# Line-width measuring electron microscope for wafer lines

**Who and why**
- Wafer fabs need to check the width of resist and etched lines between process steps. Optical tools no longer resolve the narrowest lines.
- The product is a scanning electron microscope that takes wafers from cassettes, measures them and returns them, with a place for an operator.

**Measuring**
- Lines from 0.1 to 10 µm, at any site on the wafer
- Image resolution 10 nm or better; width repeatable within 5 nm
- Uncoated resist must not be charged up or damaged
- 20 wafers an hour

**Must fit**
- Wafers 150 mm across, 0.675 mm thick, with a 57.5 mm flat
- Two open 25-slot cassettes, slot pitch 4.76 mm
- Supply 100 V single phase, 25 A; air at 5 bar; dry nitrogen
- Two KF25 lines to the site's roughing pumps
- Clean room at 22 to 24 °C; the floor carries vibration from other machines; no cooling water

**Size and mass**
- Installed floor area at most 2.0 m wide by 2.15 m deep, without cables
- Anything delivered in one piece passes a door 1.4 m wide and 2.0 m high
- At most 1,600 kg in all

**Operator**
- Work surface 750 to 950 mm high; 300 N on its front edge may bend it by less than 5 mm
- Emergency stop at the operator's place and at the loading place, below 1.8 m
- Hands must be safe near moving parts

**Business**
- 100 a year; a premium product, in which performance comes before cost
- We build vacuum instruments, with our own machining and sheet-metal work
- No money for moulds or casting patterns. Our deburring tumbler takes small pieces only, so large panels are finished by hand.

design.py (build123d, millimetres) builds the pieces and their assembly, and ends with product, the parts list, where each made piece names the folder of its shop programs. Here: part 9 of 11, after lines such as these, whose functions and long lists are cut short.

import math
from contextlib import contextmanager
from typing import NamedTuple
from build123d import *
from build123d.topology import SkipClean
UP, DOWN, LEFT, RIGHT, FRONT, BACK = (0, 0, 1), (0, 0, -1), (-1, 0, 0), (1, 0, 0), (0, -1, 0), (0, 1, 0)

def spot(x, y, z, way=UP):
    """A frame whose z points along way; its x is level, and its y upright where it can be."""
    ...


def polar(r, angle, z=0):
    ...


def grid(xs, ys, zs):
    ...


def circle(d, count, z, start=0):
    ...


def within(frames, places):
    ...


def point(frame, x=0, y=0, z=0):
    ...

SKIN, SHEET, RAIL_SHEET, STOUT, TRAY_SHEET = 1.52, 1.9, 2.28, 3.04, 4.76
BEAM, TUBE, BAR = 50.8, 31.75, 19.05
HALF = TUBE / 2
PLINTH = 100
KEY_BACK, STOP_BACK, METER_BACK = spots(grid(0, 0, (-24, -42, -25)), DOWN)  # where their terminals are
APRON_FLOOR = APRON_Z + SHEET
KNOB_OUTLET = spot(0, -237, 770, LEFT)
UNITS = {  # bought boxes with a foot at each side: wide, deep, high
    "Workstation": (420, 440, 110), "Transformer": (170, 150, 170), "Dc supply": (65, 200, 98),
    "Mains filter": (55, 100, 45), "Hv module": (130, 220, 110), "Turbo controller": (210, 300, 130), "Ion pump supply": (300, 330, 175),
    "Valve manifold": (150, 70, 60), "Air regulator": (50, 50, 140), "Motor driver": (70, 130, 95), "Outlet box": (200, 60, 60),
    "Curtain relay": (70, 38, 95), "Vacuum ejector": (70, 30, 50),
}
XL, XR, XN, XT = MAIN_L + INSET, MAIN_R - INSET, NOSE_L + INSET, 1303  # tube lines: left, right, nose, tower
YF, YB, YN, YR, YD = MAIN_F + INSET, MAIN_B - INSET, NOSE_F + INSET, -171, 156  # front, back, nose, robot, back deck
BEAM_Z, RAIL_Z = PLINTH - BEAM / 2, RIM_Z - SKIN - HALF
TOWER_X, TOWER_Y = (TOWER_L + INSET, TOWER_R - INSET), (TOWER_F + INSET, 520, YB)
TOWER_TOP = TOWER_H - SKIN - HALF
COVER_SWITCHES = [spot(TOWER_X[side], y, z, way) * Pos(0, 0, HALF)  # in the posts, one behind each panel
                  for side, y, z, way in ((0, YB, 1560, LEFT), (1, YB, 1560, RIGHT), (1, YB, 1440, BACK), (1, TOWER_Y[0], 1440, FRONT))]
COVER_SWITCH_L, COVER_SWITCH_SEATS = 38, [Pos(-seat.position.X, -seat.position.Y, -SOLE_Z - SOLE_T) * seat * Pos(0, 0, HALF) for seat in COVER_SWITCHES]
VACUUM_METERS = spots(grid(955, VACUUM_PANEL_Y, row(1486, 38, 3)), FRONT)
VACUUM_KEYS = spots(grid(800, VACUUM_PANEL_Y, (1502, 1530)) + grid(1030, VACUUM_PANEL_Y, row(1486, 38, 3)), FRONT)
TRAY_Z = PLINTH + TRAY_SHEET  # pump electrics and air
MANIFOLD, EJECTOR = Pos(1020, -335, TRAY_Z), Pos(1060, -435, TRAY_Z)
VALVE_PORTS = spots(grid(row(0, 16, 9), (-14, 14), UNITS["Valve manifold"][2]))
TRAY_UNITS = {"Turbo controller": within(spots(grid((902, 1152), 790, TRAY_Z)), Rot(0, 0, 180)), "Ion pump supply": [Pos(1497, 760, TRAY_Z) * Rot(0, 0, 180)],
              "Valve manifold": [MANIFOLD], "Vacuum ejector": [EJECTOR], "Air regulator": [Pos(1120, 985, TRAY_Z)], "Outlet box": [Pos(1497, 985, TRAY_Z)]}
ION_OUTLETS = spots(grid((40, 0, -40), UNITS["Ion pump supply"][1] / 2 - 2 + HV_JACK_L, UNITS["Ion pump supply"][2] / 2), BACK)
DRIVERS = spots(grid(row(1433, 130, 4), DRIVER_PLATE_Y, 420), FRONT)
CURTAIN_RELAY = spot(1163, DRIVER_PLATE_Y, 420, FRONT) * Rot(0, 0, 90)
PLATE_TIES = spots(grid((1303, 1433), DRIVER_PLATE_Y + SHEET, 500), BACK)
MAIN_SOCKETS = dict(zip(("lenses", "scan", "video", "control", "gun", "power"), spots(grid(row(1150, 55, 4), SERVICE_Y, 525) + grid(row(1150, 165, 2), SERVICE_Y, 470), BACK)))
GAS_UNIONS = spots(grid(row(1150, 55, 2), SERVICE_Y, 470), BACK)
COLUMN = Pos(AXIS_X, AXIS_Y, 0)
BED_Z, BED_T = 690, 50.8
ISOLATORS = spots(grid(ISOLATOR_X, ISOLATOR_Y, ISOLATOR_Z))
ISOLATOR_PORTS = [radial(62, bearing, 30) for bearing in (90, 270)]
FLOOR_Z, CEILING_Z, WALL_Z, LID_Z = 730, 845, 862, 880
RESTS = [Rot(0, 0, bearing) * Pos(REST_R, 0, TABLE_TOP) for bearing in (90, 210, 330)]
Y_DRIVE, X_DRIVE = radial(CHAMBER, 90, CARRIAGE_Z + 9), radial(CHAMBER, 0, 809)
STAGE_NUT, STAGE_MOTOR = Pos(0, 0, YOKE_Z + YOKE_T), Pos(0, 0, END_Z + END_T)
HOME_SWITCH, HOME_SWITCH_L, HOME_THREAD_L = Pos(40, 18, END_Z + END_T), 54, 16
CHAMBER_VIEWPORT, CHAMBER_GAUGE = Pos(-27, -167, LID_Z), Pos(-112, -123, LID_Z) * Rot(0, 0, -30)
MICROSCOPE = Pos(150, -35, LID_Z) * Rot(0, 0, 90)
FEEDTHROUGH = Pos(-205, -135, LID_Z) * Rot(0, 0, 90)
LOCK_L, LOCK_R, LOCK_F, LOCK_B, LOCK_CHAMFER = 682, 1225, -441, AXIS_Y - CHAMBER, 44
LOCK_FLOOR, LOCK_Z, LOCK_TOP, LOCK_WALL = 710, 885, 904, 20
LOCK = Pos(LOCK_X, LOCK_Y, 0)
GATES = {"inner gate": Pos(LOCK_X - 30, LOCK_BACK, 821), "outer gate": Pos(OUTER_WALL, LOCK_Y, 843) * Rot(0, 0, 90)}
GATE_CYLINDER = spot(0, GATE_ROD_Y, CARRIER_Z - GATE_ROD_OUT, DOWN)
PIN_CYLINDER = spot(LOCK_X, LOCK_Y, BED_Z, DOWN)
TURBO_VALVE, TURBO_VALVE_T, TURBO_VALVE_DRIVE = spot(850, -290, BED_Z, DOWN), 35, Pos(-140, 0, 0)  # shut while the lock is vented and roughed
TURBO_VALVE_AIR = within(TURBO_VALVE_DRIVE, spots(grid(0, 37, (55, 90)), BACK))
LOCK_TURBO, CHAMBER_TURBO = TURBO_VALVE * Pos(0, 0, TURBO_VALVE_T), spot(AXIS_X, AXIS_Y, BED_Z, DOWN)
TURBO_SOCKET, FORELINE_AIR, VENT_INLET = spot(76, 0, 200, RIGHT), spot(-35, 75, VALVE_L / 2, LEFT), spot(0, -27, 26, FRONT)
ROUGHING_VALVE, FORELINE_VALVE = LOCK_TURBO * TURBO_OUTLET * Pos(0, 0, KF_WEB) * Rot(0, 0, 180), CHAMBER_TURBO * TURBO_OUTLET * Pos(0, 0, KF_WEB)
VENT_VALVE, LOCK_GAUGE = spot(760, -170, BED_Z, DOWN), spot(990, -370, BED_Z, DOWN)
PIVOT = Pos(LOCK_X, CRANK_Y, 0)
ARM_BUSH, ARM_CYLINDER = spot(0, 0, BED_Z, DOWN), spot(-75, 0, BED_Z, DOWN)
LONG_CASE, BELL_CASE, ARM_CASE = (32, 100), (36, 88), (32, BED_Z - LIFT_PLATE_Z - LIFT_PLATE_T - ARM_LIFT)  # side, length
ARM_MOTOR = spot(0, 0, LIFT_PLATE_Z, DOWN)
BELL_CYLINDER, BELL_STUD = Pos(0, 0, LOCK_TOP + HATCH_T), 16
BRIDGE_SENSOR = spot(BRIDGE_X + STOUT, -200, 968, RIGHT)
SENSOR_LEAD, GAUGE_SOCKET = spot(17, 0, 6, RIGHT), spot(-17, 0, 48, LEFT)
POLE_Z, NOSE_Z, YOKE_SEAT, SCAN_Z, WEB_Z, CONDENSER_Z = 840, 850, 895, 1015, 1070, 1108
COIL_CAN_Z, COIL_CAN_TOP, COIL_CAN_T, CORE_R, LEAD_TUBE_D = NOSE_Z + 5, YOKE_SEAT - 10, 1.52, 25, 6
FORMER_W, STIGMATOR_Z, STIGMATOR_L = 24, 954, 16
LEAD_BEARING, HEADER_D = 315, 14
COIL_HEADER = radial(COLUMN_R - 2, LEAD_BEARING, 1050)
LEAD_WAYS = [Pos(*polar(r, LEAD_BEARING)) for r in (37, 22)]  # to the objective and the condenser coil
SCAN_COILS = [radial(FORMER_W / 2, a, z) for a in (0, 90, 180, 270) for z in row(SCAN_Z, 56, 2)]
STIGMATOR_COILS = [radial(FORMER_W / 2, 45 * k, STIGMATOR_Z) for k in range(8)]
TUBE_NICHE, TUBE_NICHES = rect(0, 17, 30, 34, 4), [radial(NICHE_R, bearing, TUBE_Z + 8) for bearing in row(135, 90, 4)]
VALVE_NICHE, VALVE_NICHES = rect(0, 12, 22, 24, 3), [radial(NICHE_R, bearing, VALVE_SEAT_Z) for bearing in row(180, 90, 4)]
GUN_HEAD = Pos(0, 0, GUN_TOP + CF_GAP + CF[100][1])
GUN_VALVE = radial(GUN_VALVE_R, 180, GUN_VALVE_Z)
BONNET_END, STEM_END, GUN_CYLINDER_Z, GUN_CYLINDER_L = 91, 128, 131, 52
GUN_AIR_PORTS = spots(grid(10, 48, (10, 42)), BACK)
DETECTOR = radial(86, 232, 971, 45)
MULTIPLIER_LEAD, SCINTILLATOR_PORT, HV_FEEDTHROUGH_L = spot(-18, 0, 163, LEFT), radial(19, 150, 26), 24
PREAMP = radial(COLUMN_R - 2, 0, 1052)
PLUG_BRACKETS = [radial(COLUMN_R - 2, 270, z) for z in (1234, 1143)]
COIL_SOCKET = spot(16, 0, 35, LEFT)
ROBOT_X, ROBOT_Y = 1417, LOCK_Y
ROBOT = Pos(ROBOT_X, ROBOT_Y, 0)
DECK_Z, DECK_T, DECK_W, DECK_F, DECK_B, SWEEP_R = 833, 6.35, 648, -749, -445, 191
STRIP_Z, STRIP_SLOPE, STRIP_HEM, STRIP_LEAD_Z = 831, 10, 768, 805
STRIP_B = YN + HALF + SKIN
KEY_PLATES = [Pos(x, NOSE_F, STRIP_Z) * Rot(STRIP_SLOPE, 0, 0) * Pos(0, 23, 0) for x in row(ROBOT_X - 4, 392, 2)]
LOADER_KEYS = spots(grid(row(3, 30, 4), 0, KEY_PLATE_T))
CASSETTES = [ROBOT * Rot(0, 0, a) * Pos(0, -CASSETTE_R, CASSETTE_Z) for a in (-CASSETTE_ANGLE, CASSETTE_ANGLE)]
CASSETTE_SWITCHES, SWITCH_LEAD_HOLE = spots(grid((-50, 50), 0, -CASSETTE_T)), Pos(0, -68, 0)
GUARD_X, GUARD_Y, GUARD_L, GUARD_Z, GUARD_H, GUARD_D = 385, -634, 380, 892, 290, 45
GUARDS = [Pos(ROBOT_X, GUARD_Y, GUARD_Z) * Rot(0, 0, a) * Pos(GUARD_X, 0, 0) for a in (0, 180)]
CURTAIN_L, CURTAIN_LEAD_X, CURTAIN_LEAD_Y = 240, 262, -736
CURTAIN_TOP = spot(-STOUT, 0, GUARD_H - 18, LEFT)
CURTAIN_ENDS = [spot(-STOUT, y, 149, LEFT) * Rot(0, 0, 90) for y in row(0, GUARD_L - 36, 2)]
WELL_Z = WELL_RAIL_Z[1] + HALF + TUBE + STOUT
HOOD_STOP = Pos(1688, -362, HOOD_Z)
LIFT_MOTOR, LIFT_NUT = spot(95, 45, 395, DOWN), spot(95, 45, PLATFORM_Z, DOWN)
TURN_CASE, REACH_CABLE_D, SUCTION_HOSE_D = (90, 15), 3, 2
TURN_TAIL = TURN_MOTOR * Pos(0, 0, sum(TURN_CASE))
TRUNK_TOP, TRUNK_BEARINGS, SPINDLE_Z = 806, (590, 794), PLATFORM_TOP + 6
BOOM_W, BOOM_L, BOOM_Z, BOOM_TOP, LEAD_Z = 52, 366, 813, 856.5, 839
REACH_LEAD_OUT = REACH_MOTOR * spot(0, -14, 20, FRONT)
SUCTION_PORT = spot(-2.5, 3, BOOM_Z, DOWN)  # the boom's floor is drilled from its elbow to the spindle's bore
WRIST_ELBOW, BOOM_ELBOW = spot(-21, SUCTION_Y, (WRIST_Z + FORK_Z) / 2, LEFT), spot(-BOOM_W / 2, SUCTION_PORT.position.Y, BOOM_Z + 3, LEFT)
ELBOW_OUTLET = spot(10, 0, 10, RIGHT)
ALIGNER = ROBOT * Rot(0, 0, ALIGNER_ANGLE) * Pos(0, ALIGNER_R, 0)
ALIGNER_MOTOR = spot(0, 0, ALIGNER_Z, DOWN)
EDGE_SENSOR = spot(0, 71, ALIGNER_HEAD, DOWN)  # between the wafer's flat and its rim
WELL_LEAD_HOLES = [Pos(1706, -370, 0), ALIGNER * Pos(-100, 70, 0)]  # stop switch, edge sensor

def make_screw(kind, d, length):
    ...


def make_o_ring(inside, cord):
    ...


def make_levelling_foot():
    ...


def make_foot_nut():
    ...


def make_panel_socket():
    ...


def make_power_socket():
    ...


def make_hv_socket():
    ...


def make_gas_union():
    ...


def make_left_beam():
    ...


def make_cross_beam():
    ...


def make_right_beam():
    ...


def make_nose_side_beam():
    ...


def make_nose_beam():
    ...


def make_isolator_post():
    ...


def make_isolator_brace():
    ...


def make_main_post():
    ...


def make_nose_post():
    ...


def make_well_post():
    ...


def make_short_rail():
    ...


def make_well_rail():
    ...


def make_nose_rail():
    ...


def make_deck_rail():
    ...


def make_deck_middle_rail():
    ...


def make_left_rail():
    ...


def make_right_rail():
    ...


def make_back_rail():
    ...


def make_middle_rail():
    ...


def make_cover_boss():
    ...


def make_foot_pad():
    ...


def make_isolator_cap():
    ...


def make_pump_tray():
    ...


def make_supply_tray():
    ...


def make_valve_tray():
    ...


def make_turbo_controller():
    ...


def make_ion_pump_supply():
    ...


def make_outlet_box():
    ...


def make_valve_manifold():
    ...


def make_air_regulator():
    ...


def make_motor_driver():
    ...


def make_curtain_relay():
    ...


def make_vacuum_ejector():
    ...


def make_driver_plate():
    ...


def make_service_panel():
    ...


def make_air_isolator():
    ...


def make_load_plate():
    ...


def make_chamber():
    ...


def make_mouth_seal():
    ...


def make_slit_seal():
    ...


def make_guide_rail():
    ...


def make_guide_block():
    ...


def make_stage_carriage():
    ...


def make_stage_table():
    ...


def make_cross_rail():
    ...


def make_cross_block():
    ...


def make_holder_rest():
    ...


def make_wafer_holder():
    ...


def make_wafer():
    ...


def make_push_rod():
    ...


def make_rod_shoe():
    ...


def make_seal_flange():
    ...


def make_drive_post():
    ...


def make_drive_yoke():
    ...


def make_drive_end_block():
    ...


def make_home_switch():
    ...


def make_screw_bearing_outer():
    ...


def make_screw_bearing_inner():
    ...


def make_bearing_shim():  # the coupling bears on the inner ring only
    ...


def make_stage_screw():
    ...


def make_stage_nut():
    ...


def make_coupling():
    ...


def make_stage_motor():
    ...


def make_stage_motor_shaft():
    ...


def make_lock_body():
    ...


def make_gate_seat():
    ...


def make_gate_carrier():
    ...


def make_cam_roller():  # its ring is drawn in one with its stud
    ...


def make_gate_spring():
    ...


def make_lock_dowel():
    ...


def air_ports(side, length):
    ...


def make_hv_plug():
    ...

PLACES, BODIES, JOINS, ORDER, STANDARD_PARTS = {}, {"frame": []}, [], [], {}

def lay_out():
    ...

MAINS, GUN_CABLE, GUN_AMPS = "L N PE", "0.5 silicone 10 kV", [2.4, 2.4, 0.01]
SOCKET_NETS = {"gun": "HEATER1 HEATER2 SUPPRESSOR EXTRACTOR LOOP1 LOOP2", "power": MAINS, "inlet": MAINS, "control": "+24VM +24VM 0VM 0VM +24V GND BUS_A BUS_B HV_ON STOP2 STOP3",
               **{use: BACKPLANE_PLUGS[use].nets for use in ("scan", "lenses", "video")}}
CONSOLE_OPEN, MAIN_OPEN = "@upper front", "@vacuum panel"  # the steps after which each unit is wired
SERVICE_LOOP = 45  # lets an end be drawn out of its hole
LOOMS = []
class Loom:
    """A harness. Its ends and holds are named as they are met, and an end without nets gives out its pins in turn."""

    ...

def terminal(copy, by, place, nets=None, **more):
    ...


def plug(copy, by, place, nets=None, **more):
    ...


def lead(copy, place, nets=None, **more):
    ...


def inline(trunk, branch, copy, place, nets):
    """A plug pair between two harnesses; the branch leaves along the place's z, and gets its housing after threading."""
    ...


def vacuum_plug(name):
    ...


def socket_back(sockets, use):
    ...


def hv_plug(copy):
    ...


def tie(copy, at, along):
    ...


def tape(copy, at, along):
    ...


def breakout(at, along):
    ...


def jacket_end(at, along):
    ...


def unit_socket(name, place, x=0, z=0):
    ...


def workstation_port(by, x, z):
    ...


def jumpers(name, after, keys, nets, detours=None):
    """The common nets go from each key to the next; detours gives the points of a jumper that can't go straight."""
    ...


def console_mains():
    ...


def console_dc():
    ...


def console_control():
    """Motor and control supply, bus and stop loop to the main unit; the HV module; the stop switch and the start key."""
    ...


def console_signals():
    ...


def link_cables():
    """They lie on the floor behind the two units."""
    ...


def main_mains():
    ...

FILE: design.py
def main_control():
    """From the control socket to drivers, vacuum board, cover switches and stop switch, with the air switch and the ion pumps' monitor."""
    def driver(k, side):
        return plug(f"Motor driver-{k + 1}", "pluggable 5.08 4", DRIVERS[k] * spot(16 * side, -UNITS["Motor driver"][1] / 2, 50, FRONT), "+24VM 0VM BUS_A BUS_B", keyed="coding pins")

    def remote(k, x):
        return plug(f"Turbo controller-{k + 1}", "D-sub 9", TRAY_UNITS["Turbo controller"][k] * spot(x, -UNITS["Turbo controller"][1] / 2, 100, FRONT), keyed="pin and socket")

    socket, board, stop_switch = socket_back(MAIN_SOCKETS, "control"), vacuum_plug("feed"), plug("Stop switch-1", "screw", HOOD_STOP * STOP_BACK, pitch=8)
    air = plug("Air regulator-1", "M8 3", TRAY_UNITS["Air regulator"][0] * spot(25, 0, 125, RIGHT))
    ion = plug("Ion pump supply-1", "BNC", TRAY_UNITS["Ion pump supply"][0] * spot(135, -UNITS["Ion pump supply"][1] / 2, 150, FRONT))
    fork, post = breakout(point(MAIN_SOCKETS["control"], z=-85), FRONT), tie("Main post-8", (XT, YB - HALF - 6, 380), DOWN)
    floor = [tape(f"Cross beam-{k}", (1272, y, PLINTH + 5.3), FRONT) for k, y in ((4, 560), (3, 60), (2, YR))]
    loom = Loom("Main control", cover="ties").run(socket, fork, straight=5)
    loom.run(fork, (1250, 940, 505), (1290, 985, 460), (1303, 1022, 425), post, (1295, 1000, 230), (1285, 900, 125), (1274, 660, 118), *floor, (1240, -520, 200), driver(0, -1), straight=40)
    loom.run(post, (1290, 1015, 315), (1220, 985, 235), air).run(post, (1320, 1015, 320), (1362, 1000, 262), ion)
    back, middle = tie("Tower post-6", (TOWER_X[1], YB - HALF - 4.5, 1100), UP), tie("Tower post-5", (TOWER_X[1], 520 + HALF + 4.5, 1450), UP)
    loom.run(fork, (1250, 940, 555), (1298, 1010, 650), tie("Main post-8", (XT, YB - HALF - 4.5, 720), UP), (1295, 1022, 780), (1268, 1010, 900), (1300, 1022, 1030),
             back, (1310, 900, 1330), (1315, 570, 1350), middle, (1310, 542, 1500), (1260, 510, 1550), (1100, 150, 1470), board, straight=40)
    covers = [lead(f"Cover switch-{k}", place * spot(0, 0, -COVER_SWITCH_L, DOWN)) for k, place in enumerate(COVER_SWITCHES, 1)]
    rail = [tape("Tower cross rail-2", (x, YB, TOWER_TOP - HALF - 1.8), LEFT) for x in (1200, 985, 770)]
    side = [tape("Tower top rail-2", (TOWER_X[1], y, TOWER_TOP - HALF - 1.8), FRONT) for y in (440, 170)]
    corner = tape("Tower post-6", (TOWER_X[1] - HALF - 1.8, YB, 1380), UP)
    loom.run(back, (1295, 1025, 1250), corner, (1270, 1030, 1500), (1240, 1040, 1590), *rail, covers[0]).run(corner, (1270, YB, 1520), covers[1]).run(corner, (1292, 1015, 1425), covers[2])
    loom.run(middle, (1292, 535, 1550), (1295, 490, 1585), *side, (1316, 125, 1500), covers[3])
    chain = [socket, *covers, stop_switch, socket]
    for a, b, net in zip(chain, chain[1:], "STOP2 COVER1 COVER2 COVER3 COVER4 STOP3".split()):
        loom.wires(a, b, net, "AWG22", 0.05)
    beam = [tape("Right beam-1", (XR - 12, y, PLINTH + 2), FRONT) for y in (400, 170, -50)]
    across = [tape("Cross beam-4", (x, 570 - BEAM / 2 - 2, BEAM_Z), RIGHT) for x in (1400, 1620)]
    loom.run(floor[0], (1290, 525, 100), *across, (1695, 510, 100), *beam, (1735, -135, 125), tie("Main post-9", (XR, YR + HALF + 2, 300), UP), tie("Main post-9", (XR, YR + HALF + 2, 600), UP),
             (1705, -140, 655), (1706, -360, 680), (1706, -370, 760), tape("Hood post-1", (1706, -378.3, 900), UP), (1700, -372, 1000), stop_switch)
    loom.cable(socket, driver(0, -1), "+24VM +24VM 0VM 0VM", "1", 6).cable(socket, driver(0, -1), "BUS_A BUS_B", "0.25 screened", 0.02)
    loom.cable(socket, board, "+24V>VIN GND HV_ON BUS_A BUS_B", "0.25 screened", [1.5, 1.5, 0.02])
    loom.cable(air, board, "AIR GND", "0.08", 0.01).cable(ion, board, "ION GND", "0.08", 0.01)
    for k in range(3):
        a, b = driver(k, 1), driver(k + 1, -1)
        Loom(f"Driver link {k + 1}").run(a, b, straight=40, cover="twisted").wires(a, b, "+24VM 0VM", "1.5 mm2", 8).wires(a, b, "BUS_A BUS_B", "AWG24", 0.02)
    a, b = driver(3, 1), remote(1, -70)
    floor = [tape(f"Cross beam-{k}", (1702, y, PLINTH + 2.6), BACK) for k, y in ((2, YR), (3, 60), (4, 570))]
    Loom("Turbo bus").run(a, (1680, -500, 200), *floor, (1660, 940, 125), (1630, 1035, 110), tape("Supply tray-1", (1560, 1035, TRAY_Z + 2.6), LEFT), (1340, 1025, 115), (1240, 1025, 190), b,
                          straight=35).cable(a, b, "BUS_A BUS_B", "0.25 screened", 0.02)
    a, b = remote(1, 88), remote(0, -60)
    Loom("Turbo link").run(a, b, straight=45).cable(a, b, "BUS_A BUS_B", "0.25 screened", 0.02)


def relay_terminals(x, y, nets=None):
    return plug("Curtain relay-1", "ferrule", CURTAIN_RELAY * Pos(x, y, UNITS["Curtain relay"][2]), nets, pitch=5)


def curtain_stop():
    """A broken beam takes the torque from the robot's drivers and blocks the lock's cylinders. The reach driver's spare channel works the fork's suction."""
    for k, x in ((1, 0), (2, 24)):
        relay, driver = relay_terminals(x, -10), plug(f"Motor driver-{k + 1}", "pluggable 3.81 3", DRIVERS[k] * Pos(0, 52, UNITS["Motor driver"][2]))
        Loom(f"Torque off {k}").run(relay, point(DRIVERS[k], -90, 40, 130 + 15 * k), driver, straight=25).cable(relay, driver, "STO1 STO2 GND", "0.25", 0.03)
    relay, valve = relay_terminals(-24, -10), plug("Valve manifold-1", "M8 3", MANIFOLD * spot(UNITS["Valve manifold"][0] / 2, 0, 30, RIGHT))
    Loom("Blocking valves").run(relay, (1180, -650, 330), (1185, -560, 220), (1180, -380, 150), valve, straight=25).cable(relay, valve, "FREE GND", "0.25", 0.05)
    ejector = plug("Vacuum ejector-1", "M8 4", EJECTOR * spot(UNITS["Vacuum ejector"][0] / 2, 0, 18, RIGHT))
    driver = terminal("Motor driver-2", "M8 4", unit_socket("Motor driver", DRIVERS[1], -14))
    Loom("Suction").run(ejector, (1230, -450, 135), (1300, -550, 260), (1303, -560, 480), (1325, -562, 580), driver, straight=30).cable(ejector, driver, "GRIP DROP HELD GND", "0.14", 0.08)


def vacuum_wiring():
    board, fork = vacuum_plug("keys"), breakout((1040, 105, 1450), UP)
    loom = Loom("Vacuum keys", cover="ties").run(board, (1085, 105, 1370), fork, straight=30)
    for k, place in enumerate(VACUUM_KEYS, 1):
        key = plug(f"Black key-{k}", "solder", place * KEY_BACK, pitch=3)
        loom.run(fork, (1038, 103, 1470), key, straight=25).wires(board, key, f"KEY{k} LIGHT{k}", "AWG26", 0.02)
    loom.wires(board, key, "GND +24V", "AWG26", 0.1)
    jumpers("Vacuum keys common", MAIN_OPEN, [(f"Black key-{k}", VACUUM_KEYS[k - 1]) for k in (1, 2, 5, 4, 3)], "GND +24V", {1: grid((860, 990), 75, 1550)})
    board, fork = vacuum_plug("meters"), breakout((960, 95, 1410), UP)
    loom = Loom("Vacuum meters").run(board, (975, 95, 1360), fork, straight=25)
    for k, (place, net) in enumerate(zip(VACUUM_METERS, ("CHAMBER", "LOCK", "ION")), 1):
        meter = plug(f"Panel meter-{k}", "JST XH 3", place * METER_BACK, keyed="length")
        loom.run(fork, meter, straight=25).cable(board, meter, f"+5V GND {net}", "0.08 grey", 0.2)

    board, gauge = vacuum_plug("gauge"), plug("Vacuum gauge-2", "M8 3", COLUMN * CHAMBER_GAUGE * GAUGE_SOCKET)
    pirani, fork = plug("Feedthrough-1", "lead", COLUMN * FEEDTHROUGH * spot(0, 12, 22, BACK)), tape("Vacuum panel-1", (900, 100, 1288), LEFT)
    loom = Loom("Chamber gauge").run(board, (990, 135, 1310), fork, (840, 125, 1285), (785, 170, 1200), (785, 185, 990), gauge, straight=30)
    loom.run(fork, (830, 130, 1285), (715, 140, 1200), (705, 118, 950), pirani, straight=30)
    loom.cable(board, gauge, "+24V GND CHAMBER", "0.14 screened", 0.1).cable(board, pirani, "+24V GND ROUGHED", "0.14 grey", 0.05)
    reed = lead("Gun cylinder-1", COLUMN * GUN_VALVE * spot(22.5, 0, GUN_CYLINDER_Z + 12, RIGHT))
    loom.run(fork, (835, 122, 1286), (790, 165, 1235), reed, straight=25).cable(board, reed, "GUN GND", "0.14 grey", 0.01)
    board, valves = vacuum_plug("valves"), plug("Valve manifold-1", "D-sub 15", unit_socket("Valve manifold", MANIFOLD, 45))
    Loom("Valves").run(board, (1230, 120, 1390), (1295, 60, 1260), tie("Tower post-4", (TOWER_X[1] - HALF - 3.2, 60, 1150), DOWN), (1265, 90, 1000), (1256, 100, 870), (1262, 110, 740), (1295, 150, 690), (1295, 110, 600),
                       tie("Well post-1", (XT, 60 + HALF + 3.2, 480), DOWN), (1275, 85, 300), (1180, 110, 130), tape("Cross beam-3", (1065, 60, PLINTH + 3.2), FRONT), (1065, -150, 125), valves,
                       straight=35).cable(board, valves, board["nets"], "0.14", 0.4)

    board, lid, post = vacuum_plug("lock"), tape("Chamber lid-1", (1205, 70, LID_Z + 5.8), FRONT), tape("Lock body-1", (LOCK_R + 4.6, -50, 760), DOWN)
    under = [tape("Lock body-1", (x, y, BED_Z - r), way) for x, y, r, way in (
        (1165, -120, 4.6, FRONT), (1160, -350, 1.7, FRONT), (1060, -420, 1.7, LEFT), (1060, -195, 2.7, LEFT), (920, -190, 1.7, LEFT))]
    sensor = plug("Wafer sensor-1", "lead", BRIDGE_SENSOR * SENSOR_LEAD)
    gauge, vent = plug("Vacuum gauge-1", "M8 3", LOCK_GAUGE * Rot(0, 0, 180) * GAUGE_SOCKET, "+24V GND LOCK"), plug("Vent valve-1", "lead", VENT_VALVE * spot(13, 0, 60, RIGHT))
    top = tape("Lock top-1", (1165, -60, LOCK_TOP + 2.7), FRONT)
    reeds = {net: lead(copy, place * spot(case[0] / 2, 0, 40, RIGHT)) for net, copy, place, case in (
        ("INNER", "Long cylinder-1", GATES["inner gate"] * GATE_CYLINDER, LONG_CASE), ("OUTER", "Long cylinder-2", GATES["outer gate"] * GATE_CYLINDER, LONG_CASE),
        ("PINS", "Long cylinder-3", PIN_CYLINDER, LONG_CASE), ("BELL", "Bell cylinder-1", LOCK * BELL_CYLINDER, BELL_CASE),
        ("ARM", "Arm cylinder-1", PIVOT * ARM_CYLINDER * Rot(0, 0, 180), ARM_CASE))}
    loom = Loom("Load lock", cover="ties").run(board, (1068, 135, 1410), (1130, 150, 1330), (1190, 140, 1200), (1200, 140, 920), lid, (1245, -10, 888), (1238, -50, 830), post,
                                               (1230, -50, 672), (1175, -70, 672), under[0], (1145, -185, 685), *under[3:], (850, -185, 660), vent, straight=25)
    loom.run(lid, (1203, 15, 895), (1200, -10, 910), top, (1169, -140, 950), sensor).run(top, (1140, -130, 930), (1135, -260, 950), reeds["BELL"])
    loom.run(under[0], (1150, -260, 665), reeds["PINS"]).run(under[3], (975, -185, 675), (945, -135, 655), reeds["ARM"])
    loom.run(post, (1232, -48, 672), (1200, -42, 652), reeds["INNER"]).run(under[0], (1200, -215, 665), reeds["OUTER"])
    loom.run(*under[:2], (1140, -410, 685), under[2], (1045, -420, 665), (1075, -395, 645), gauge)
    loom.cable(board, gauge, "+24V GND LOCK", "0.08 grey", 0.1).cable(board, vent, "VENT +24V", "0.08 grey", 0.13).cable(board, sensor, "+24V GND WAFER", "0.08 grey", 0.05)
    for net, reed in reeds.items():
        loom.cable(board, reed, f"{net} GND", "0.08 grey", 0.01)

def loader_wiring():
    """A ribbon cable down the tower's right side; behind the well floor it is split into its wires."""
    board, below = vacuum_plug("loader") | {"fitted_in_place": True}, DECK_Z - DECK_T - 3
    well = [tape("Well floor-1", (1340, y, WELL_Z - STOUT - 3.5), FRONT) for y in (-90, -390)]
    deck = [tape("Loader deck-1", (ROBOT_X + side * 70, -600, below), FRONT) for side in (-1, 1)]
    post = tape("Tower post-4", (TOWER_X[1], TOWER_Y[0] + HALF + 1, 1150), DOWN) | {"row": RIGHT}
    rail, split = tape("Middle rail-1", (XT - HALF - 1, 110, 872), DOWN) | {"row": FRONT}, jacket_end((XT - HALF - 1, 110, 820), DOWN) | {"row": FRONT}
    loom = Loom("Loader").run(board, (1185, 140, 1375), (1255, 185, 1345), (1312, 150, 1285), (1316, 85, 1220), post, (1300, 90, 1070), (1278, 110, 980), rail, split)
    loom.run(split, (1295, 95, 770), tape("Well rail-1", (XT, 45, WELL_Z - STOUT + 3.5), FRONT), (1338, -20, 746), *well, (1342, -455, 745), (1345, -475, 815), deck[0], cover="ties")
    loom.run(well[1], (1360, -455, 745), (1480, -475, 812), deck[1], cover="ties")
    relay = relay_terminals(20, 10, "+24V GND CURTAIN1 CURTAIN2")
    loom.run(well[1], (1335, -450, 720), (1230, -600, 690), (1160, -650, 560), relay, cover="sleeve").wires(board, relay, "+24V GND", "AWG26", 0.17)
    loom.wires(board, relay, "CURTAIN1 CURTAIN2", "AWG26", 0.01)
    edge, hole = lead("Wafer sensor-2", ALIGNER * EDGE_SENSOR * Rot(0, 0, 180) * SENSOR_LEAD), WELL_LEAD_HOLES[1]
    branch = Loom("Edge sensor", cover="sleeve")
    socket, own = inline(loom, branch, "Well floor-1", hole * spot(-90, 0, WELL_Z - STOUT - 4, RIGHT), "+24V GND EDGE")
    loom.run(well[0], (1360, 30, 740), socket).wires(board, socket, own["nets"], "AWG26", 0.05)
    branch.run(own, point(hole, -14, z=730), point(hole, z=770), point(hole, z=890), edge).wires(own, edge, own["nets"], "AWG26", 0.05)
    for k, (side, name) in enumerate(((-1, "A"), (1, "B"))):
        x = KEY_PLATES[k].position.X
        front, strip = tape("Loader deck-1", (ROBOT_X + side * 150, -722, below), (side, 0, 0)), breakout((x, STRIP_B - 6, STRIP_LEAD_Z), FRONT)
        keys, nets = Loom(f"Status lamps {name}"), "+24V" + "".join(f" LAMP{4 * k + n}" for n in range(1, 5))
        socket, own = inline(loom, keys, "Loader deck-1", spot(x, -670, below - 0.5, FRONT), nets)
        loom.run(deck[k], (ROBOT_X + side * 85, -705, below), front).run(deck[k], (ROBOT_X + side * 100, -628, 815), socket).wires(board, socket, nets, "AWG26", 0.08)
        keys.run(own, strip, cover="sleeve")
        last = own
        for n, place in enumerate(within(KEY_PLATES[k], LOADER_KEYS), 4 * k + 1):
            key = lead(f"Loader key-{n}", place * KEY_BACK, f"+24V LAMP{n}", pitch=4)
            keys.run(strip, (x, STRIP_B - 14, 802), key, straight=8).wires(own, key, f"LAMP{n}", "AWG26", 0.02).wires(last, key, "+24V", "AWG26", 0.08)
            last = key
        places = within(CASSETTES[k], CASSETTE_SWITCHES)
        first, second = (plug(f"Cassette switch-{2 * k + n}", "solder", place * spot(0, -52, -5, FRONT), pitch=4) for n, place in enumerate(places, 1))
        for end, place in zip((first, second), places):
            loom.run(front, (ROBOT_X + side * 170, -720, below - 8), point(place * SWITCH_LEAD_HOLE, z=-32), point(place * SWITCH_LEAD_HOLE, z=-8), end, straight=10)
        loom.wires(board, first, f"CASS{name}", "AWG26", 0.01).wires(first, second, f"BOTH{name}", "AWG26", 0.01).wires(board, second, "GND", "AWG26", 0.01)
        guard, x = GUARDS[1 - k], ROBOT_X + side * CURTAIN_LEAD_X
        upright, way = point(guard * CURTAIN_ENDS[1 - k], z=20), CURTAIN_L / 2 - 15
        foot, head = (lead(f"Light curtain-{4 - 2 * k}", spot(upright[0], upright[1] + 10, upright[2] + z, BACK)) for z in (-way, way))
        curtain, nets = Loom(f"Light curtain {name}", cover="sleeve"), f"+24V GND CURTAIN{k + 1}"
        socket, own = inline(loom, curtain, "Loader deck-1", spot(x - side * 10, -660, below - 0.5, FRONT), nets)
        loom.run(deck[k], (ROBOT_X + side * 110, -620, 808), socket).wires(board, socket, "+24V GND", "AWG26", 0.17).wires(socket, relay, f"CURTAIN{k + 1}", "AWG26", 0.02)
        curtain.run(own, (x, CURTAIN_LEAD_Y + 12, 806), (x, CURTAIN_LEAD_Y, 820), (x, CURTAIN_LEAD_Y, 880), (x + side * 60, -748, 905), foot).wires(own, foot, nets, "AWG26", 0.17)
        top = plug(f"Light curtain-{3 - 2 * k}", "lead", spot(upright[0], GUARD_Y - CURTAIN_L / 2, point(guard * CURTAIN_TOP)[2], FRONT))
        Loom(f"Curtain link {k + 1}").run(head, top, straight=16, cover="sleeve").wires(head, top, f"+24V GND CURTAIN{k + 1}", "AWG26", 0.09)
    loom.jacket(board, split, "rainbow ribbon {}-way")


def column_wiring():
    socket, lid = socket_back(MAIN_SOCKETS, "video"), tape("Chamber lid-1", (1160, 470, LID_Z + 6), FRONT)
    preamp = plug("Preamplifier-1", "pluggable 3.81 4", COLUMN * PREAMP * Pos(29, -11, 82) * Rot(0, 0, 90))
    camera = plug("Optical microscope-1", "M8 4", COLUMN * MICROSCOPE * spot(55, 0, 86, RIGHT))
    loom = Loom("Video").run(socket, (1170, 760, 760), (1160, 560, 880), lid, (1200, 370, 940), (1210, 290, 1020), preamp, straight=40).run(lid, (1145, 390, 930), camera, straight=40)
    loom.cable(socket, preamp, "SE_VIDEO GND SE_FEED SE_GAIN", "0.14 screened", 0.2).cable(socket, camera, "OM_VIDEO GND OM_FEED OM_GAIN", "0.14 screened", 0.2)
    tube, preamp = terminal("Photomultiplier-1", "lead", COLUMN * DETECTOR * MULTIPLIER_LEAD), plug("Preamplifier-1", "push-pull 3", COLUMN * PREAMP * spot(44, -11, 50, RIGHT), fitted_in_place=True)
    loom = Loom("Multiplier").run(tube, (790, 180, 1040), (825, 300, 900), (840, 420, 886), tape("Chamber lid-1", (985, 440, LID_Z + 2.6), RIGHT), (1090, 420, 930), (1100, 390, 1020), preamp, straight=40)
    loom.cable(tube, preamp, "ANODE GND CATHODE", "0.14 1 kV screened", 0.001)
    tip, supply = hv_plug(7), terminal("Preamplifier-1", "lead", COLUMN * PREAMP * spot(44, -11, 25, RIGHT))
    loom = Loom("Scintillator").run(tip, (865, 315, 1010), (885, 355, 950), (935, 390, 895), tape("Chamber lid-1", (985, 400, LID_Z + 2.6), RIGHT), (1055, 400, 900), (1072, 380, 1015), supply, straight=35)
    loom.cable(tip, supply, "SCINTILLATOR GND", "0.14 silicone 10 kV screened", 0.001)
    socket, gun = socket_back(MAIN_SOCKETS, "gun"), terminal("Gun plug-1", "lead", COLUMN * GUN_HEAD * spot(0, 38, 50, BACK))
    loom = Loom("Gun").run(socket, (1040, 960, 620), (720, 980, 800), (690, 1015, 900), *[tie("Tower post-3", (TOWER_X[0], YB - HALF - 4.3, z), UP) for z in (1100, 1350)],
                           (680, 1010, 1490), (950, 560, 1500), gun, straight=50)
    loom.cable(socket, gun, SOCKET_NETS["gun"], f"{GUN_CABLE} screened", GUN_AMPS)
    loom, lid = Loom("Column coils"), tape("Chamber lid-1", (835, 470, LID_Z + 6.5), BACK)
    ways = {"lenses": (545, (890, 185, 1160), (880, 270, 1020), lid, 790, (860, 720, 780), (1040, 940, 550)), "scan": (470, (900, 195, 1085), (860, 290, 970), lid, 810, (880, 720, 760), (1090, 930, 545))}
    for k, (use, way) in enumerate(ways.items()):
        coil, socket = terminal(f"Coil connector-{k + 1}", "lead", COLUMN * PLUG_BRACKETS[k] * COIL_SOCKET * Pos(0, 0, 46)), socket_back(MAIN_SOCKETS, use)
        loom.run(coil, *way, socket).cable(coil, socket, SOCKET_NETS[use], "0.34 grey screened", 1)
    knobs, outside = workstation_port("D-sub 9", -150, 0) | {"fitted_in_place": True}, {"by": "open", "at": point(KNOB_OUTLET, z=4), "out": RIGHT}
    loom = Loom("Knob panel lead", "@apron").run(knobs, 1130, (150, 740, 940), (160, 620, 820), (205, 60, 770), tape("Desk apron-1", (215, -90, APRON_FLOOR + 2.4), FRONT), 305, (150, -205, APRON_FLOOR + 8), outside)
    loom.cable(knobs, outside, "+5V GND TXD RXD", "0.14 screened", 0.2)


def coil_leads():
    """The coils' leads are drawn out through the header's hole and soldered to it; opposite scan coils are in series. Outside, on to the two connectors."""
    def inside(r, bearing, z):
        return point(COLUMN, *polar(r, bearing, z))

    def header_pins(face, nets):
        pins = dict(zip(f"OBJ_FEED OBJ_RET CON_FEED CON_RET SXOUT SXRET SYOUT SYRET {SOCKET_NETS['scan']}".split(), circle(4, 4, 0, 135) + circle(10, 12, 0)))
        return terminal("Coil header-1", "solder", face, nets, pins={str(k): point(face, *pins[net]) for k, net in enumerate(nets.split(), 1)})

    inner, outer = within(COLUMN * COIL_HEADER, [spot(0, 0, -12, DOWN), Pos(0, 0, 2)])
    for name, place, nets, way in (
        ("Objective", LEAD_WAYS[0] * Pos(0, 0, COIL_CAN_TOP - 2), "OBJ_FEED OBJ_RET", [inside(24, LEAD_BEARING, 1052), inside(36, LEAD_BEARING, 1045), inside(37, LEAD_BEARING, 1030)]),
        ("Condenser", LEAD_WAYS[1] * spot(0, 0, CONDENSER_Z, DOWN), "CON_FEED CON_RET", [inside(20, LEAD_BEARING - 25, 1053), inside(22, LEAD_BEARING, WEB_Z - 5)]),
    ):
        pins, coil = header_pins(inner, nets), lead(f"{name} coil-1", COLUMN * place)
        Loom(f"{name} leads", "@condenser lens").run(pins, *way, coil, straight=14, slack=SERVICE_LOOP).wires(pins, coil, nets, "AWG28 PTFE", 1)

    pins, fork = header_pins(inner, SOCKET_NETS["scan"]), breakout(inside(25, LEAD_BEARING, SCAN_Z + 12), DOWN)
    loom = Loom("Scan coil leads", "@condenser lens").run(pins, inside(15, LEAD_BEARING, 1052), fork, straight=14, slack=SERVICE_LOOP)
    coils = [lead(f"Scan coil-{k + 1}", COLUMN * place * Pos(0, 19 * (-1) ** k, 5)) for k, place in enumerate(SCAN_COILS)]
    for k, coil in enumerate(coils):
        loom.run(fork, *[inside(23, bearing, SCAN_Z) for bearing in ((340,), (345, 30, 70), (285, 240, 200), (290,))[k // 2]], coil, straight=4)
    for k, pair in enumerate(("X1", "X2", "Y1", "Y2")):
        for a, b, net in ((pins, coils[k], "OUT"), (coils[k], coils[k + 4], "LINK"), (coils[k + 4], pins, "RET")):
            loom.wires(a, b, pair + net, "AWG32 PTFE", 0.2)

    pins, fork = header_pins(inner, "SXOUT SXRET SYOUT SYRET"), breakout(inside(25, LEAD_BEARING, STIGMATOR_Z + 18), DOWN)
    loom = Loom("Stigmator leads", "@condenser lens").run(pins, inside(22, LEAD_BEARING, 1045), fork, straight=14, slack=SERVICE_LOOP)
    coils = [lead(f"Stigmator coil-{k + 1}", COLUMN * place * Pos(0, 5.5, 3)) for k, place in enumerate(STIGMATOR_COILS)]
    for k, coil in enumerate(coils):
        bearings = range(-25, 45 * k, 45) if k < 4 else range(295, 45 * k, -45)
        loom.run(fork, *[inside(23, bearing, STIGMATOR_Z + 4) for bearing in bearings], coil, straight=4)
    for k, pair in enumerate(("SX", "SY")):
        chain = [pins, *coils[k::2], pins]
        for a, b, net in zip(chain, chain[1:], ("OUT", "LINK1", "LINK2", "LINK3", "RET")):
            loom.wires(a, b, pair + net, "AWG32 PTFE", 0.1)
    pins, loom = header_pins(outer, f"{SOCKET_NETS['lenses']} {SOCKET_NETS['scan']}"), Loom("Coil connectors", cover="sleeve")
    for k, (use, way) in enumerate((("lenses", [inside(98, 318, 1090), inside(100, 310, 1200)]), ("scan", [inside(100, 312, 1090)]))):
        back = terminal(f"Coil connector-{k + 1}", "solder", COLUMN * PLUG_BRACKETS[k] * COIL_SOCKET * spot(0, 0, -12, DOWN), SOCKET_NETS[use], pitch=1.5, row=UP)
        loom.run(pins, *way, back, straight=22).wires(pins, back, SOCKET_NETS[use], "AWG26 PTFE", (1, 0.2)[k])


def stage_switches():
    """Each home switch is plugged into the encoder of its motor."""
    for k, drive in enumerate(within(COLUMN, [Y_DRIVE, X_DRIVE]), 1):
        switch, motor = plug(f"Home switch-{k}", "lead", drive * HOME_SWITCH * Pos(0, 0, 12)), plug(f"Stage motor-{k}", "M8 3", drive * STAGE_MOTOR * spot(21, 0, 96, RIGHT))
        Loom(f"Home switch {k}").run(switch, point(drive * STAGE_MOTOR, 85, 6, 68), motor, straight=22).cable(switch, motor, "+24V GND HOME", "0.14", 0.01)


def looms():
    for lay in (console_mains, console_dc, console_control, console_signals, link_cables, main_mains, main_control, curtain_stop, vacuum_wiring, loader_wiring,
                column_wiring, coil_leads, stage_switches):
        lay()
    return LOOMS


def harness(name, kind, d, pairs, holds, runs, **rating):
    """Like cables, each between the two ends of its pair; the runs call these by its name and "a" or "b"."""
    return {"name": name, "after": MAIN_OPEN, "holds": holds, "runs": runs,
            "ends": {f"{cable} {side}": one for cable, ends in pairs.items() for side, one in zip("ab", ends)},
            "cables": [{"kind": kind, "d": d, "from": f"{cable} a", "to": f"{cable} b", **rating} for cable in pairs]}


def pump_cables():
    ion = {f"pump {k}": (hv_plug(len(ION_OUTLETS) + k), hv_plug(k)) for k in (1, 2, 3)}
    turbo = [{"pump": (terminal(f"Turbo pump-{k + 1}", "M23", pump * TURBO_SOCKET), terminal(f"Turbo controller-{k + 1}", "M23", unit_socket("Turbo controller", unit)))}
             for k, (pump, unit) in enumerate(zip((LOCK_TURBO, CHAMBER_TURBO), TRAY_UNITS["Turbo controller"]))]
    return [
        harness("Ion pumps", "red coax 10 kV", 5, ion,
                {"t1": tie("Tower post-5", (1294, 520, 1150), DOWN), "t2": tie("Main post-7", (XT, 592, 700), DOWN), "t3": tie("Main post-7", (XT, 592, 420), DOWN)},
                [["pump 1 a", 465, [1010, 385, 1230], [1200, 480, 1250], "t1"], ["pump 2 a", 580, [1120, 330, 1430], [1270, 490, 1330], "t1"],
                 ["pump 3 a", 670, [1050, 400, 1500], [1270, 510, 1380], "t1"], ["t1", 490, [1270, 555, 880], "t2", 290, "t3"],
                 ["t3", 395, [1345, 590, 300], [1420, 490, 205], "pump 1 b"], ["t3", 445, [1350, 590, 310], [1455, 470, 215], "pump 2 b"],
                 ["t3", 485, [1355, 590, 320], [1490, 455, 225], "pump 3 b"]], amps=0.02),
        harness("Lock turbo", "turbo pump cable", 9, turbo[0], {"t1": tie("Isolator brace-1", (766, 315, 420), BACK)},
                [["pump a", 755, [1040, -230, 420], [850, 60, 420], "t1", 425, [860, 470, 260], "pump b"]], amps=6),
        harness("Chamber turbo", "turbo pump cable", 9, turbo[1], {}, [["pump a", 530, [1175, 280, 400], [1160, 430, 220], "pump b"]], amps=6),
    ]


def motor_cable(name, motor, place, driver, channel, holds, way, d=6, amps=4):
    socket = terminal(f"Motor driver-{driver}", "M17", unit_socket("Motor driver", DRIVERS[driver - 1], 14 * channel)) | {"keyed": "numbered sleeve", "fitted_in_place": True}
    return harness(name, "robot cable for motor and encoder", d, {"motor": (terminal(motor, "lead", place), socket)}, holds, [["motor a", *way, "motor b"]], amps=amps)


def boom_lines():
    """The reach motor's cable and the fork's suction hose go down through the spindle together."""
    holds = {"g1": tape("Robot boom-1", point(ROBOT, 0, -125, BOOM_Z - REACH_CABLE_D / 2 - 0.1), BACK),
             "c1": {"by": "Turn motor-1", "at": point(ROBOT * TURN_TAIL, z=-3), "along": DOWN}, "t1": tie("Driver plate-1", point(PLATE_TIES[0], z=2), UP)}
    sheet = motor_cable("Reach motor", "Reach motor-1", ROBOT * REACH_LEAD_OUT, 2, 1, holds,
                        [53, "g1", 490, point(ROBOT, 0, -3, TRUNK_TOP + 2), point(ROBOT, z=TRUNK_BEARINGS[1]), "c1", 635, [1395, -320, 270], [1315, -470, 270], "t1", 260, [1340, -535, 620]],
                        REACH_CABLE_D, 1)
    sheet["ends"] |= {"hose a": terminal("Robot boom-1", "fitting", ROBOT * SUCTION_PORT, after="Hose elbow-1"),
                      "hose b": terminal("Vacuum ejector-1", "fitting", EJECTOR * spot(UNITS["Vacuum ejector"][0] / 2, 0, 40, RIGHT))}
    sheet["runs"].append(["hose a", 385, "c1", 680, [1410, -300, 250], [1250, -420, 150], "hose b"])
    sheet["cables"].append({"kind": "PU hose 2x1.2", "d": SUCTION_HOSE_D, "from": "hose a", "to": "hose b"})
    return sheet


def motor_cables():
    side = STAGE_MOTOR * spot(0, -28.5, 60, FRONT)
    return [
        motor_cable("Stage y motor", "Stage motor-1", COLUMN * Y_DRIVE * side, 1, 1, {"t1": tie("Isolator brace-2", (1205.5, 315, 420), FRONT)},
                    [780, [1060, 800, 570], [1180, 580, 425], "t1", 1045, [1185, 60, 430], [1262, -380, 600], [1255, -500, 650]]),
        motor_cable("Arm motor", "Arm motor-1", PIVOT * ARM_MOTOR * Pos(0, 0, 100), 1, -1, {}, [695, [1130, -190, 410], [1190, -400, 580], [1215, -500, 640]]),
        motor_cable("Lift motor", "Lift motor-1", ROBOT * LIFT_MOTOR * Pos(0, 0, 106), 3, 1, {}, [740, [1520, -310, 215], [1520, -430, 520], [1515, -500, 630]]),
        motor_cable("Turn motor", "Turn motor-1", ROBOT * TURN_TAIL * Pos(15, 0, 0), 3, -1,
                    {"t1": tie("Driver plate-1", point(PLATE_TIES[1], z=3.5), UP)}, [600, [1432, -320, 270], [1435, -470, 270], "t1", 250, [1460, -535, 620]]),
        motor_cable("Stage x motor", "Stage motor-2", COLUMN * X_DRIVE * side, 4, 1,
                    {"t1": tie("Well post-2", (1640.5, 60, 560), DOWN)},
                    [320, "t1", 790, [1640, -100, 470], [1640, -490, 630]]),
        motor_cable("Aligner motor", "Aligner motor-1", ALIGNER * ALIGNER_MOTOR * Pos(0, 0, 57), 4, -1, {}, [695, [1592, -120, 650], [1610, -490, 640]]),
        boom_lines(),
    ]


def valve_port(valve, port=0):
    return terminal("Valve manifold-1", "fitting", MANIFOLD * VALVE_PORTS[2 * valve + port] * Pos(0, 0, 8))


def hose(name, start, finish, way, holds=None, kind="white PU hose 4x2.5", d=4):
    return harness(name, kind, d, {"hose": (start, finish)}, holds or {}, [["hose a", *way, "hose b"]])


def hose_pair(name, cylinder, ports, valve, holds, runs, rest="out"):
    """Port 1 of a valve is fed while its coil is off: it takes the hose named by rest."""
    pairs = {way: (terminal(cylinder, "fitting", port), valve_port(valve, way == rest)) for way, port in zip(("in", "out"), ports)}
    return harness(name, "white PU hose 4x2.5", 4, pairs, holds, runs)


def isolator_hoses(regulator):
    """The regulator feeds each back isolator, and that the one before it."""
    def port(k, side):
        return terminal(f"Air isolator-{k + 1}", "fitting", ISOLATORS[k] * ISOLATOR_PORTS[side])

    outlets = [terminal("Air regulator-1", "fitting", regulator * spot(x, -25, 130, FRONT)) for x in (-14, 14)]
    return [hose("Left isolator feed", outlets[0], port(1, 0), [700, [1090, 935, 300], [800, 810, 420], [752, 715, 545]]),
            hose("Left isolator link", port(1, 1), port(0, 0), [392]),
            hose("Right isolator feed", outlets[1], port(3, 0), [530, [1140, 935, 300], [1222, 740, 560]]), hose("Right isolator link", port(3, 1), port(2, 0), [392])]


def air_hoses():
    regulator, inward = TRAY_UNITS["Air regulator"][0], spot(0, 0, -20, DOWN)
    roughing, foreline = terminal("Roughing valve-1", "fitting", ROUGHING_VALVE * FORELINE_AIR), terminal("Foreline valve-1", "fitting", FORELINE_VALVE * FORELINE_AIR)
    wide = {"kind": "PU hose 6x4", "d": 6}
    return [
        hose("Air inlet", terminal("Gas union-1", "fitting", GAS_UNIONS[0] * inward), terminal("Air regulator-1", "fitting", regulator * Pos(0, 0, UNITS["Air regulator"][2])),
             [270, [1121, 995, 440]], **wide),
        hose("Air feed", terminal("Air regulator-1", "fitting", regulator * spot(-25, 0, 120, LEFT)), terminal("Valve manifold-1", "fitting", unit_socket("Valve manifold", MANIFOLD)),
             [1030, [1040, 940, 265], [1030, 640, 265], "t1", 375], {"t1": tape("Cross beam-3", (1020, 60, PLINTH + 3.2), FRONT)}, **wide),
        *isolator_hoses(regulator),
        hose("Vent gas", terminal("Gas union-2", "fitting", GAS_UNIONS[1] * inward), terminal("Vent valve-1", "fitting", VENT_VALVE * VENT_INLET),
             [870, [1100, 880, 420], [800, 560, 430], "t1", 630, [790, 60, 500]], {"t1": tie("Isolator brace-1", (745, 380, 439.5), FRONT)}, **wide),
        hose_pair("Gun valve air", "Gun cylinder-1", within(COLUMN * GUN_VALVE * Pos(0, 0, GUN_CYLINDER_Z), GUN_AIR_PORTS), 0,
                  {"t1": tie("Tower post-2", (674, 520, 1100), DOWN), "t2": tie("Isolator brace-1", (725, 220, 420), FRONT)},
                  [["in a", 440, [760, 320, 1290], "t1"], ["out a", 415, [735, 320, 1280], "t1"], ["t1", 825, [695, 500, 890], [672, 420, 640], "t2"],
                   ["t2", 780, [705, 40, 390], [900, -310, 300], "in b"], ["t2", 745, [710, 40, 380], [900, -280, 290], "out b"]]),
        hose("Roughing air", roughing, valve_port(1), [570, [765, -190, 385], [830, -340, 370], [965, -355, 300]]),
        hose_pair("Turbo valve air", "Turbo valve-1", within(TURBO_VALVE, TURBO_VALVE_AIR), 5, {"t1": tie("Main post-6", (1052, YF + HALF + 4, 400), DOWN)},
                  [["in a", 610, [740, -420, 630], [1000, -470, 540], "t1"], ["out a", 590, [740, -415, 595], [1000, -468, 525], "t1"],
                   ["t1", 300, [1040, -400, 280], "in b"], ["t1", 325, [1042, -380, 295], "out b"]]),
        hose("Chamber foreline air", foreline, valve_port(2), [1010, [1080, 380, 520], [1040, 200, 330], [995, -240, 280]]),
        hose_pair("Arm lift air", "Arm cylinder-1", within(PIVOT * ARM_CYLINDER, air_ports(*ARM_CASE)), 3, {},
                  [["in a", 610, [1005, -280, 580], [1004, -321, 400], "in b"], ["out a", 550, [995, -190, 560], [985, -300, 360], "out b"]], rest="in"),
        hose_pair("Inner gate air", "Long cylinder-1", within(GATES["inner gate"] * GATE_CYLINDER, air_ports(*LONG_CASE)), 4, {},
                  [["in a", 705, [1050, -170, 660], [1040, -330, 540], "in b"], ["out a", 600, [1052, -160, 615], [1070, -260, 400], "out b"]]),
        hose_pair("Wafer pins air", "Long cylinder-3", within(PIN_CYLINDER, air_ports(*LONG_CASE)), 6, {},
                  [["in a", 570, [1072, -390, 590], "in b"], ["out a", 490, [1086, -355, 540], "out b"]], rest="in"),
        hose_pair("Outer gate air", "Long cylinder-2", within(GATES["outer gate"] * GATE_CYLINDER, air_ports(*LONG_CASE)), 7, {},
                  [["in a", 640, [1295, -295, 610], [1120, -345, 340], "in b"], ["out a", 560, [1270, -285, 590], [1120, -315, 330], "out b"]]),
        hose_pair("Centring air", "Bell cylinder-1", within(LOCK * BELL_CYLINDER, air_ports(*BELL_CASE)), 8,
                  {"t1": tape("Lock top-1", (1185, -95, LOCK_TOP + 4), RIGHT), "t2": tie("Well post-3", (1283, YR, 520), DOWN)},
                  [["in a", 235, [1095, -140, 935], "t1"], ["out a", 255, [1090, -140, 965], "t1"], ["t1", 470, [1243, -95, 850], [1245, -120, 700], "t2"],
                   ["t2", 460, [1150, -280, 270], "in b"], ["t2", 475, [1150, -320, 290], "out b"]], rest="in"),
        hose("Ejector air", terminal("Valve manifold-1", "fitting", MANIFOLD * spot(-50, -UNITS["Valve manifold"][1] / 2, 25, FRONT)),
             terminal("Vacuum ejector-1", "fitting", EJECTOR * spot(-UNITS["Vacuum ejector"][0] / 2, 0, 25, LEFT)), [105]),
        hose("Wrist hose", terminal("Hose elbow-2", "fitting", ROBOT * WRIST_ELBOW * ELBOW_OUTLET), terminal("Hose elbow-1", "fitting", ROBOT * BOOM_ELBOW * ELBOW_OUTLET),
             [305, point(ROBOT, -32, -150, 864), point(ROBOT, -34, -192, 840), point(ROBOT, -36, -150, 816)], kind="black PU hose 4x2.5"),
    ]


def placed(name, piece):
    return [piece.moved(place) for place in PLACES[name]]


def joint(name, kind, on, moves, at, axis, span=None, **more):
    return {"name": name, "type": kind, "on": on, "moves": moves, "at": at, "axis": list(axis), **({"range": list(span)} if span else {}), **more}


def drive(name, case, output, rated, peak, speed, brake=False):
    return {"joint": name, "by": [case, output], "rated": rated, "peak": peak, "speed": speed, "brake": brake}


def stop(name, at, moving, fixed):
    return {"joint": name, "at": at, "between": [moving, fixed]}


if __name__ == "__main__":
    lay_out()
    assembly = Compound(children=[
        *placed("Left beam", make_left_beam()),  # Left beam
        *placed("Cross beam", make_cross_beam()),  # Cross beam
        *placed("Right beam", make_right_beam()),  # Right beam
        *placed("Nose side beam", make_nose_side_beam()),  # Nose side beam
        *placed("Nose beam", make_nose_beam()),  # Nose beam
        *placed("Isolator post", make_isolator_post()),  # Isolator post
        *placed("Isolator brace", make_isolator_brace()),  # Isolator brace
        *placed("Main post", make_main_post()),  # Main post
        *placed("Nose post", make_nose_post()),  # Nose post
        *placed("Well post", make_well_post()),  # Well post
        *placed("Short rail", make_short_rail()),  # Short rail
        *placed("Well rail", make_well_rail()),  # Well rail
        *placed("Nose rail", make_nose_rail()),  # Nose rail
        *placed("Deck rail", make_deck_rail()),  # Deck rail
        *placed("Deck middle rail", make_deck_middle_rail()),  # Deck middle rail
        *placed("Left rail", make_left_rail()),  # Left rail
        *placed("Right rail", make_right_rail()),  # Right rail
        *placed("Back rail", make_back_rail()),  # Back rail
        *placed("Middle rail", make_middle_rail()),  # Middle rail
        *placed("Cover boss", make_cover_boss()),  # Cover boss
        *placed("Foot pad", make_foot_pad()),  # Foot pad
        *placed("Isolator cap", make_isolator_cap()),  # Isolator cap
        *placed("Foot nut", make_foot_nut()),  # Foot nut
        *placed("Levelling foot", make_levelling_foot()),  # Levelling foot
        *placed("Pump tray", make_pump_tray()),  # Pump tray
        *placed("Supply tray", make_supply_tray()),  # Supply tray
        *placed("Valve tray", make_valve_tray()),  # Valve tray
        *placed("Button screw M4x8", make_screw("Button", 4, 8)),  # Button screw M4x8
        *placed("Turbo controller", make_turbo_controller()),  # Turbo controller
        *placed("Pan screw M4x8", make_screw("Pan", 4, 8)),  # Pan screw M4x8
        *placed("Ion pump supply", make_ion_pump_supply()),  # Ion pump supply
        *placed("Valve manifold", make_valve_manifold()),  # Valve manifold
        *placed("Vacuum ejector", make_vacuum_ejector()),  # Vacuum ejector
        *placed("Air regulator", make_air_regulator()),  # Air regulator
        *placed("Outlet box", make_outlet_box()),  # Outlet box
        *placed("Hv plug", make_hv_plug()),  # Hv plug
        *placed("Driver plate", make_driver_plate()),  # Driver plate
        *placed("Motor driver", make_motor_driver()),  # Motor driver
        *placed("Curtain relay", make_curtain_relay()),  # Curtain relay
        *placed("Service panel", make_service_panel()),  # Service panel
        *placed("Panel socket", make_panel_socket()),  # Panel socket
        *placed("Hv socket", make_hv_socket()),  # Hv socket
        *placed("Power socket", make_power_socket()),  # Power socket
        *placed("Gas union", make_gas_union()),  # Gas union
        *placed("Air isolator", make_air_isolator()),  # Air isolator
        *placed("Cap screw M6x25", make_screw("Cap", 6, 25)),  # Cap screw M6x25
        *placed("Load plate", make_load_plate()),  # Load plate
        *placed("Cap screw M12x50", make_screw("Cap", 12, 50)),  # Cap screw M12x50
        *placed("Chamber", make_chamber()),  # Chamber
        *placed("Guide rail", make_guide_rail()),  # Guide rail
        *placed("Guide block", make_guide_block()),  # Guide block
        *placed("Cap screw M3x12", make_screw("Cap", 3, 12)),  # Cap screw M3x12
        *placed("Stage carriage", make_stage_carriage()),  # Stage carriage
        *placed("Stage table", make_stage_table()),  # Stage table
        *placed("Holder rest", make_holder_rest()),  # Holder rest
        *placed("Cross rail", make_cross_rail()),  # Cross rail
        *placed("Cross block", make_cross_block()),  # Cross block
        *placed("Rod shoe", make_rod_shoe()),  # Rod shoe
        *placed("Cap screw M3x25", make_screw("Cap", 3, 25)),  # Cap screw M3x25
        *placed("Seal 32x3", make_o_ring(32, 3)),  # Seal 32x3
        *placed("Seal flange", make_seal_flange()),  # Seal flange
        *placed("Drive post", make_drive_post()),  # Drive post
        *placed("Seal 24.5x2.5", make_o_ring(24.5, 2.5)),  # Seal 24.5x2.5
        *placed("Push rod", make_push_rod()),  # Push rod
        *placed("Drive yoke", make_drive_yoke()),  # Drive yoke
        *placed("Stage screw", make_stage_screw()),  # Stage screw
        *placed("Stage nut", make_stage_nut()),  # Stage nut
        *placed("Cap screw M4x16", make_screw("Cap", 4, 16)),  # Cap screw M4x16
        *placed("Drive end block", make_drive_end_block()),  # Drive end block
        *placed("Cap screw M6x40", make_screw("Cap", 6, 40)),  # Cap screw M6x40
        *placed("Screw bearing outer", make_screw_bearing_outer()),  # Screw bearing outer
        *placed("Screw bearing inner", make_screw_bearing_inner()),  # Screw bearing inner
        *placed("Pan screw M4x6", make_screw("Pan", 4, 6)),  # Pan screw M4x6
        *placed("Home switch", make_home_switch()),  # Home switch
        *placed("Bearing shim", make_bearing_shim()),  # Bearing shim
        *placed("Coupling", make_coupling()),  # Coupling

        *placed("Stage motor", make_stage_motor()),  # Stage motor
        *placed("Stage motor shaft", make_stage_motor_shaft()),  # Stage motor shaft
        *placed("Wafer holder", make_wafer_holder()),  # Wafer holder
        *placed("Wafer", make_wafer()),  # Wafer
        *placed("Mouth seal", make_mouth_seal()),  # Mouth seal
        *placed("Slit seal", make_slit_seal()),  # Slit seal
        *placed("Lock dowel", make_lock_dowel()),  # Lock dowel
        *placed("Lock body", make_lock_body()),  # Lock body
        *placed("Cap screw M8x40", make_screw("Cap", 8, 40)),  # Cap screw M8x40
        *placed("Gate seat", make_gate_seat()),  # Gate seat
        *placed("Gate carrier", make_gate_carrier()),  # Gate carrier
        *placed("Cam roller", make_cam_roller()),  # Cam roller
        *placed("Gate spring", make_gate_spring()),  # Gate spring
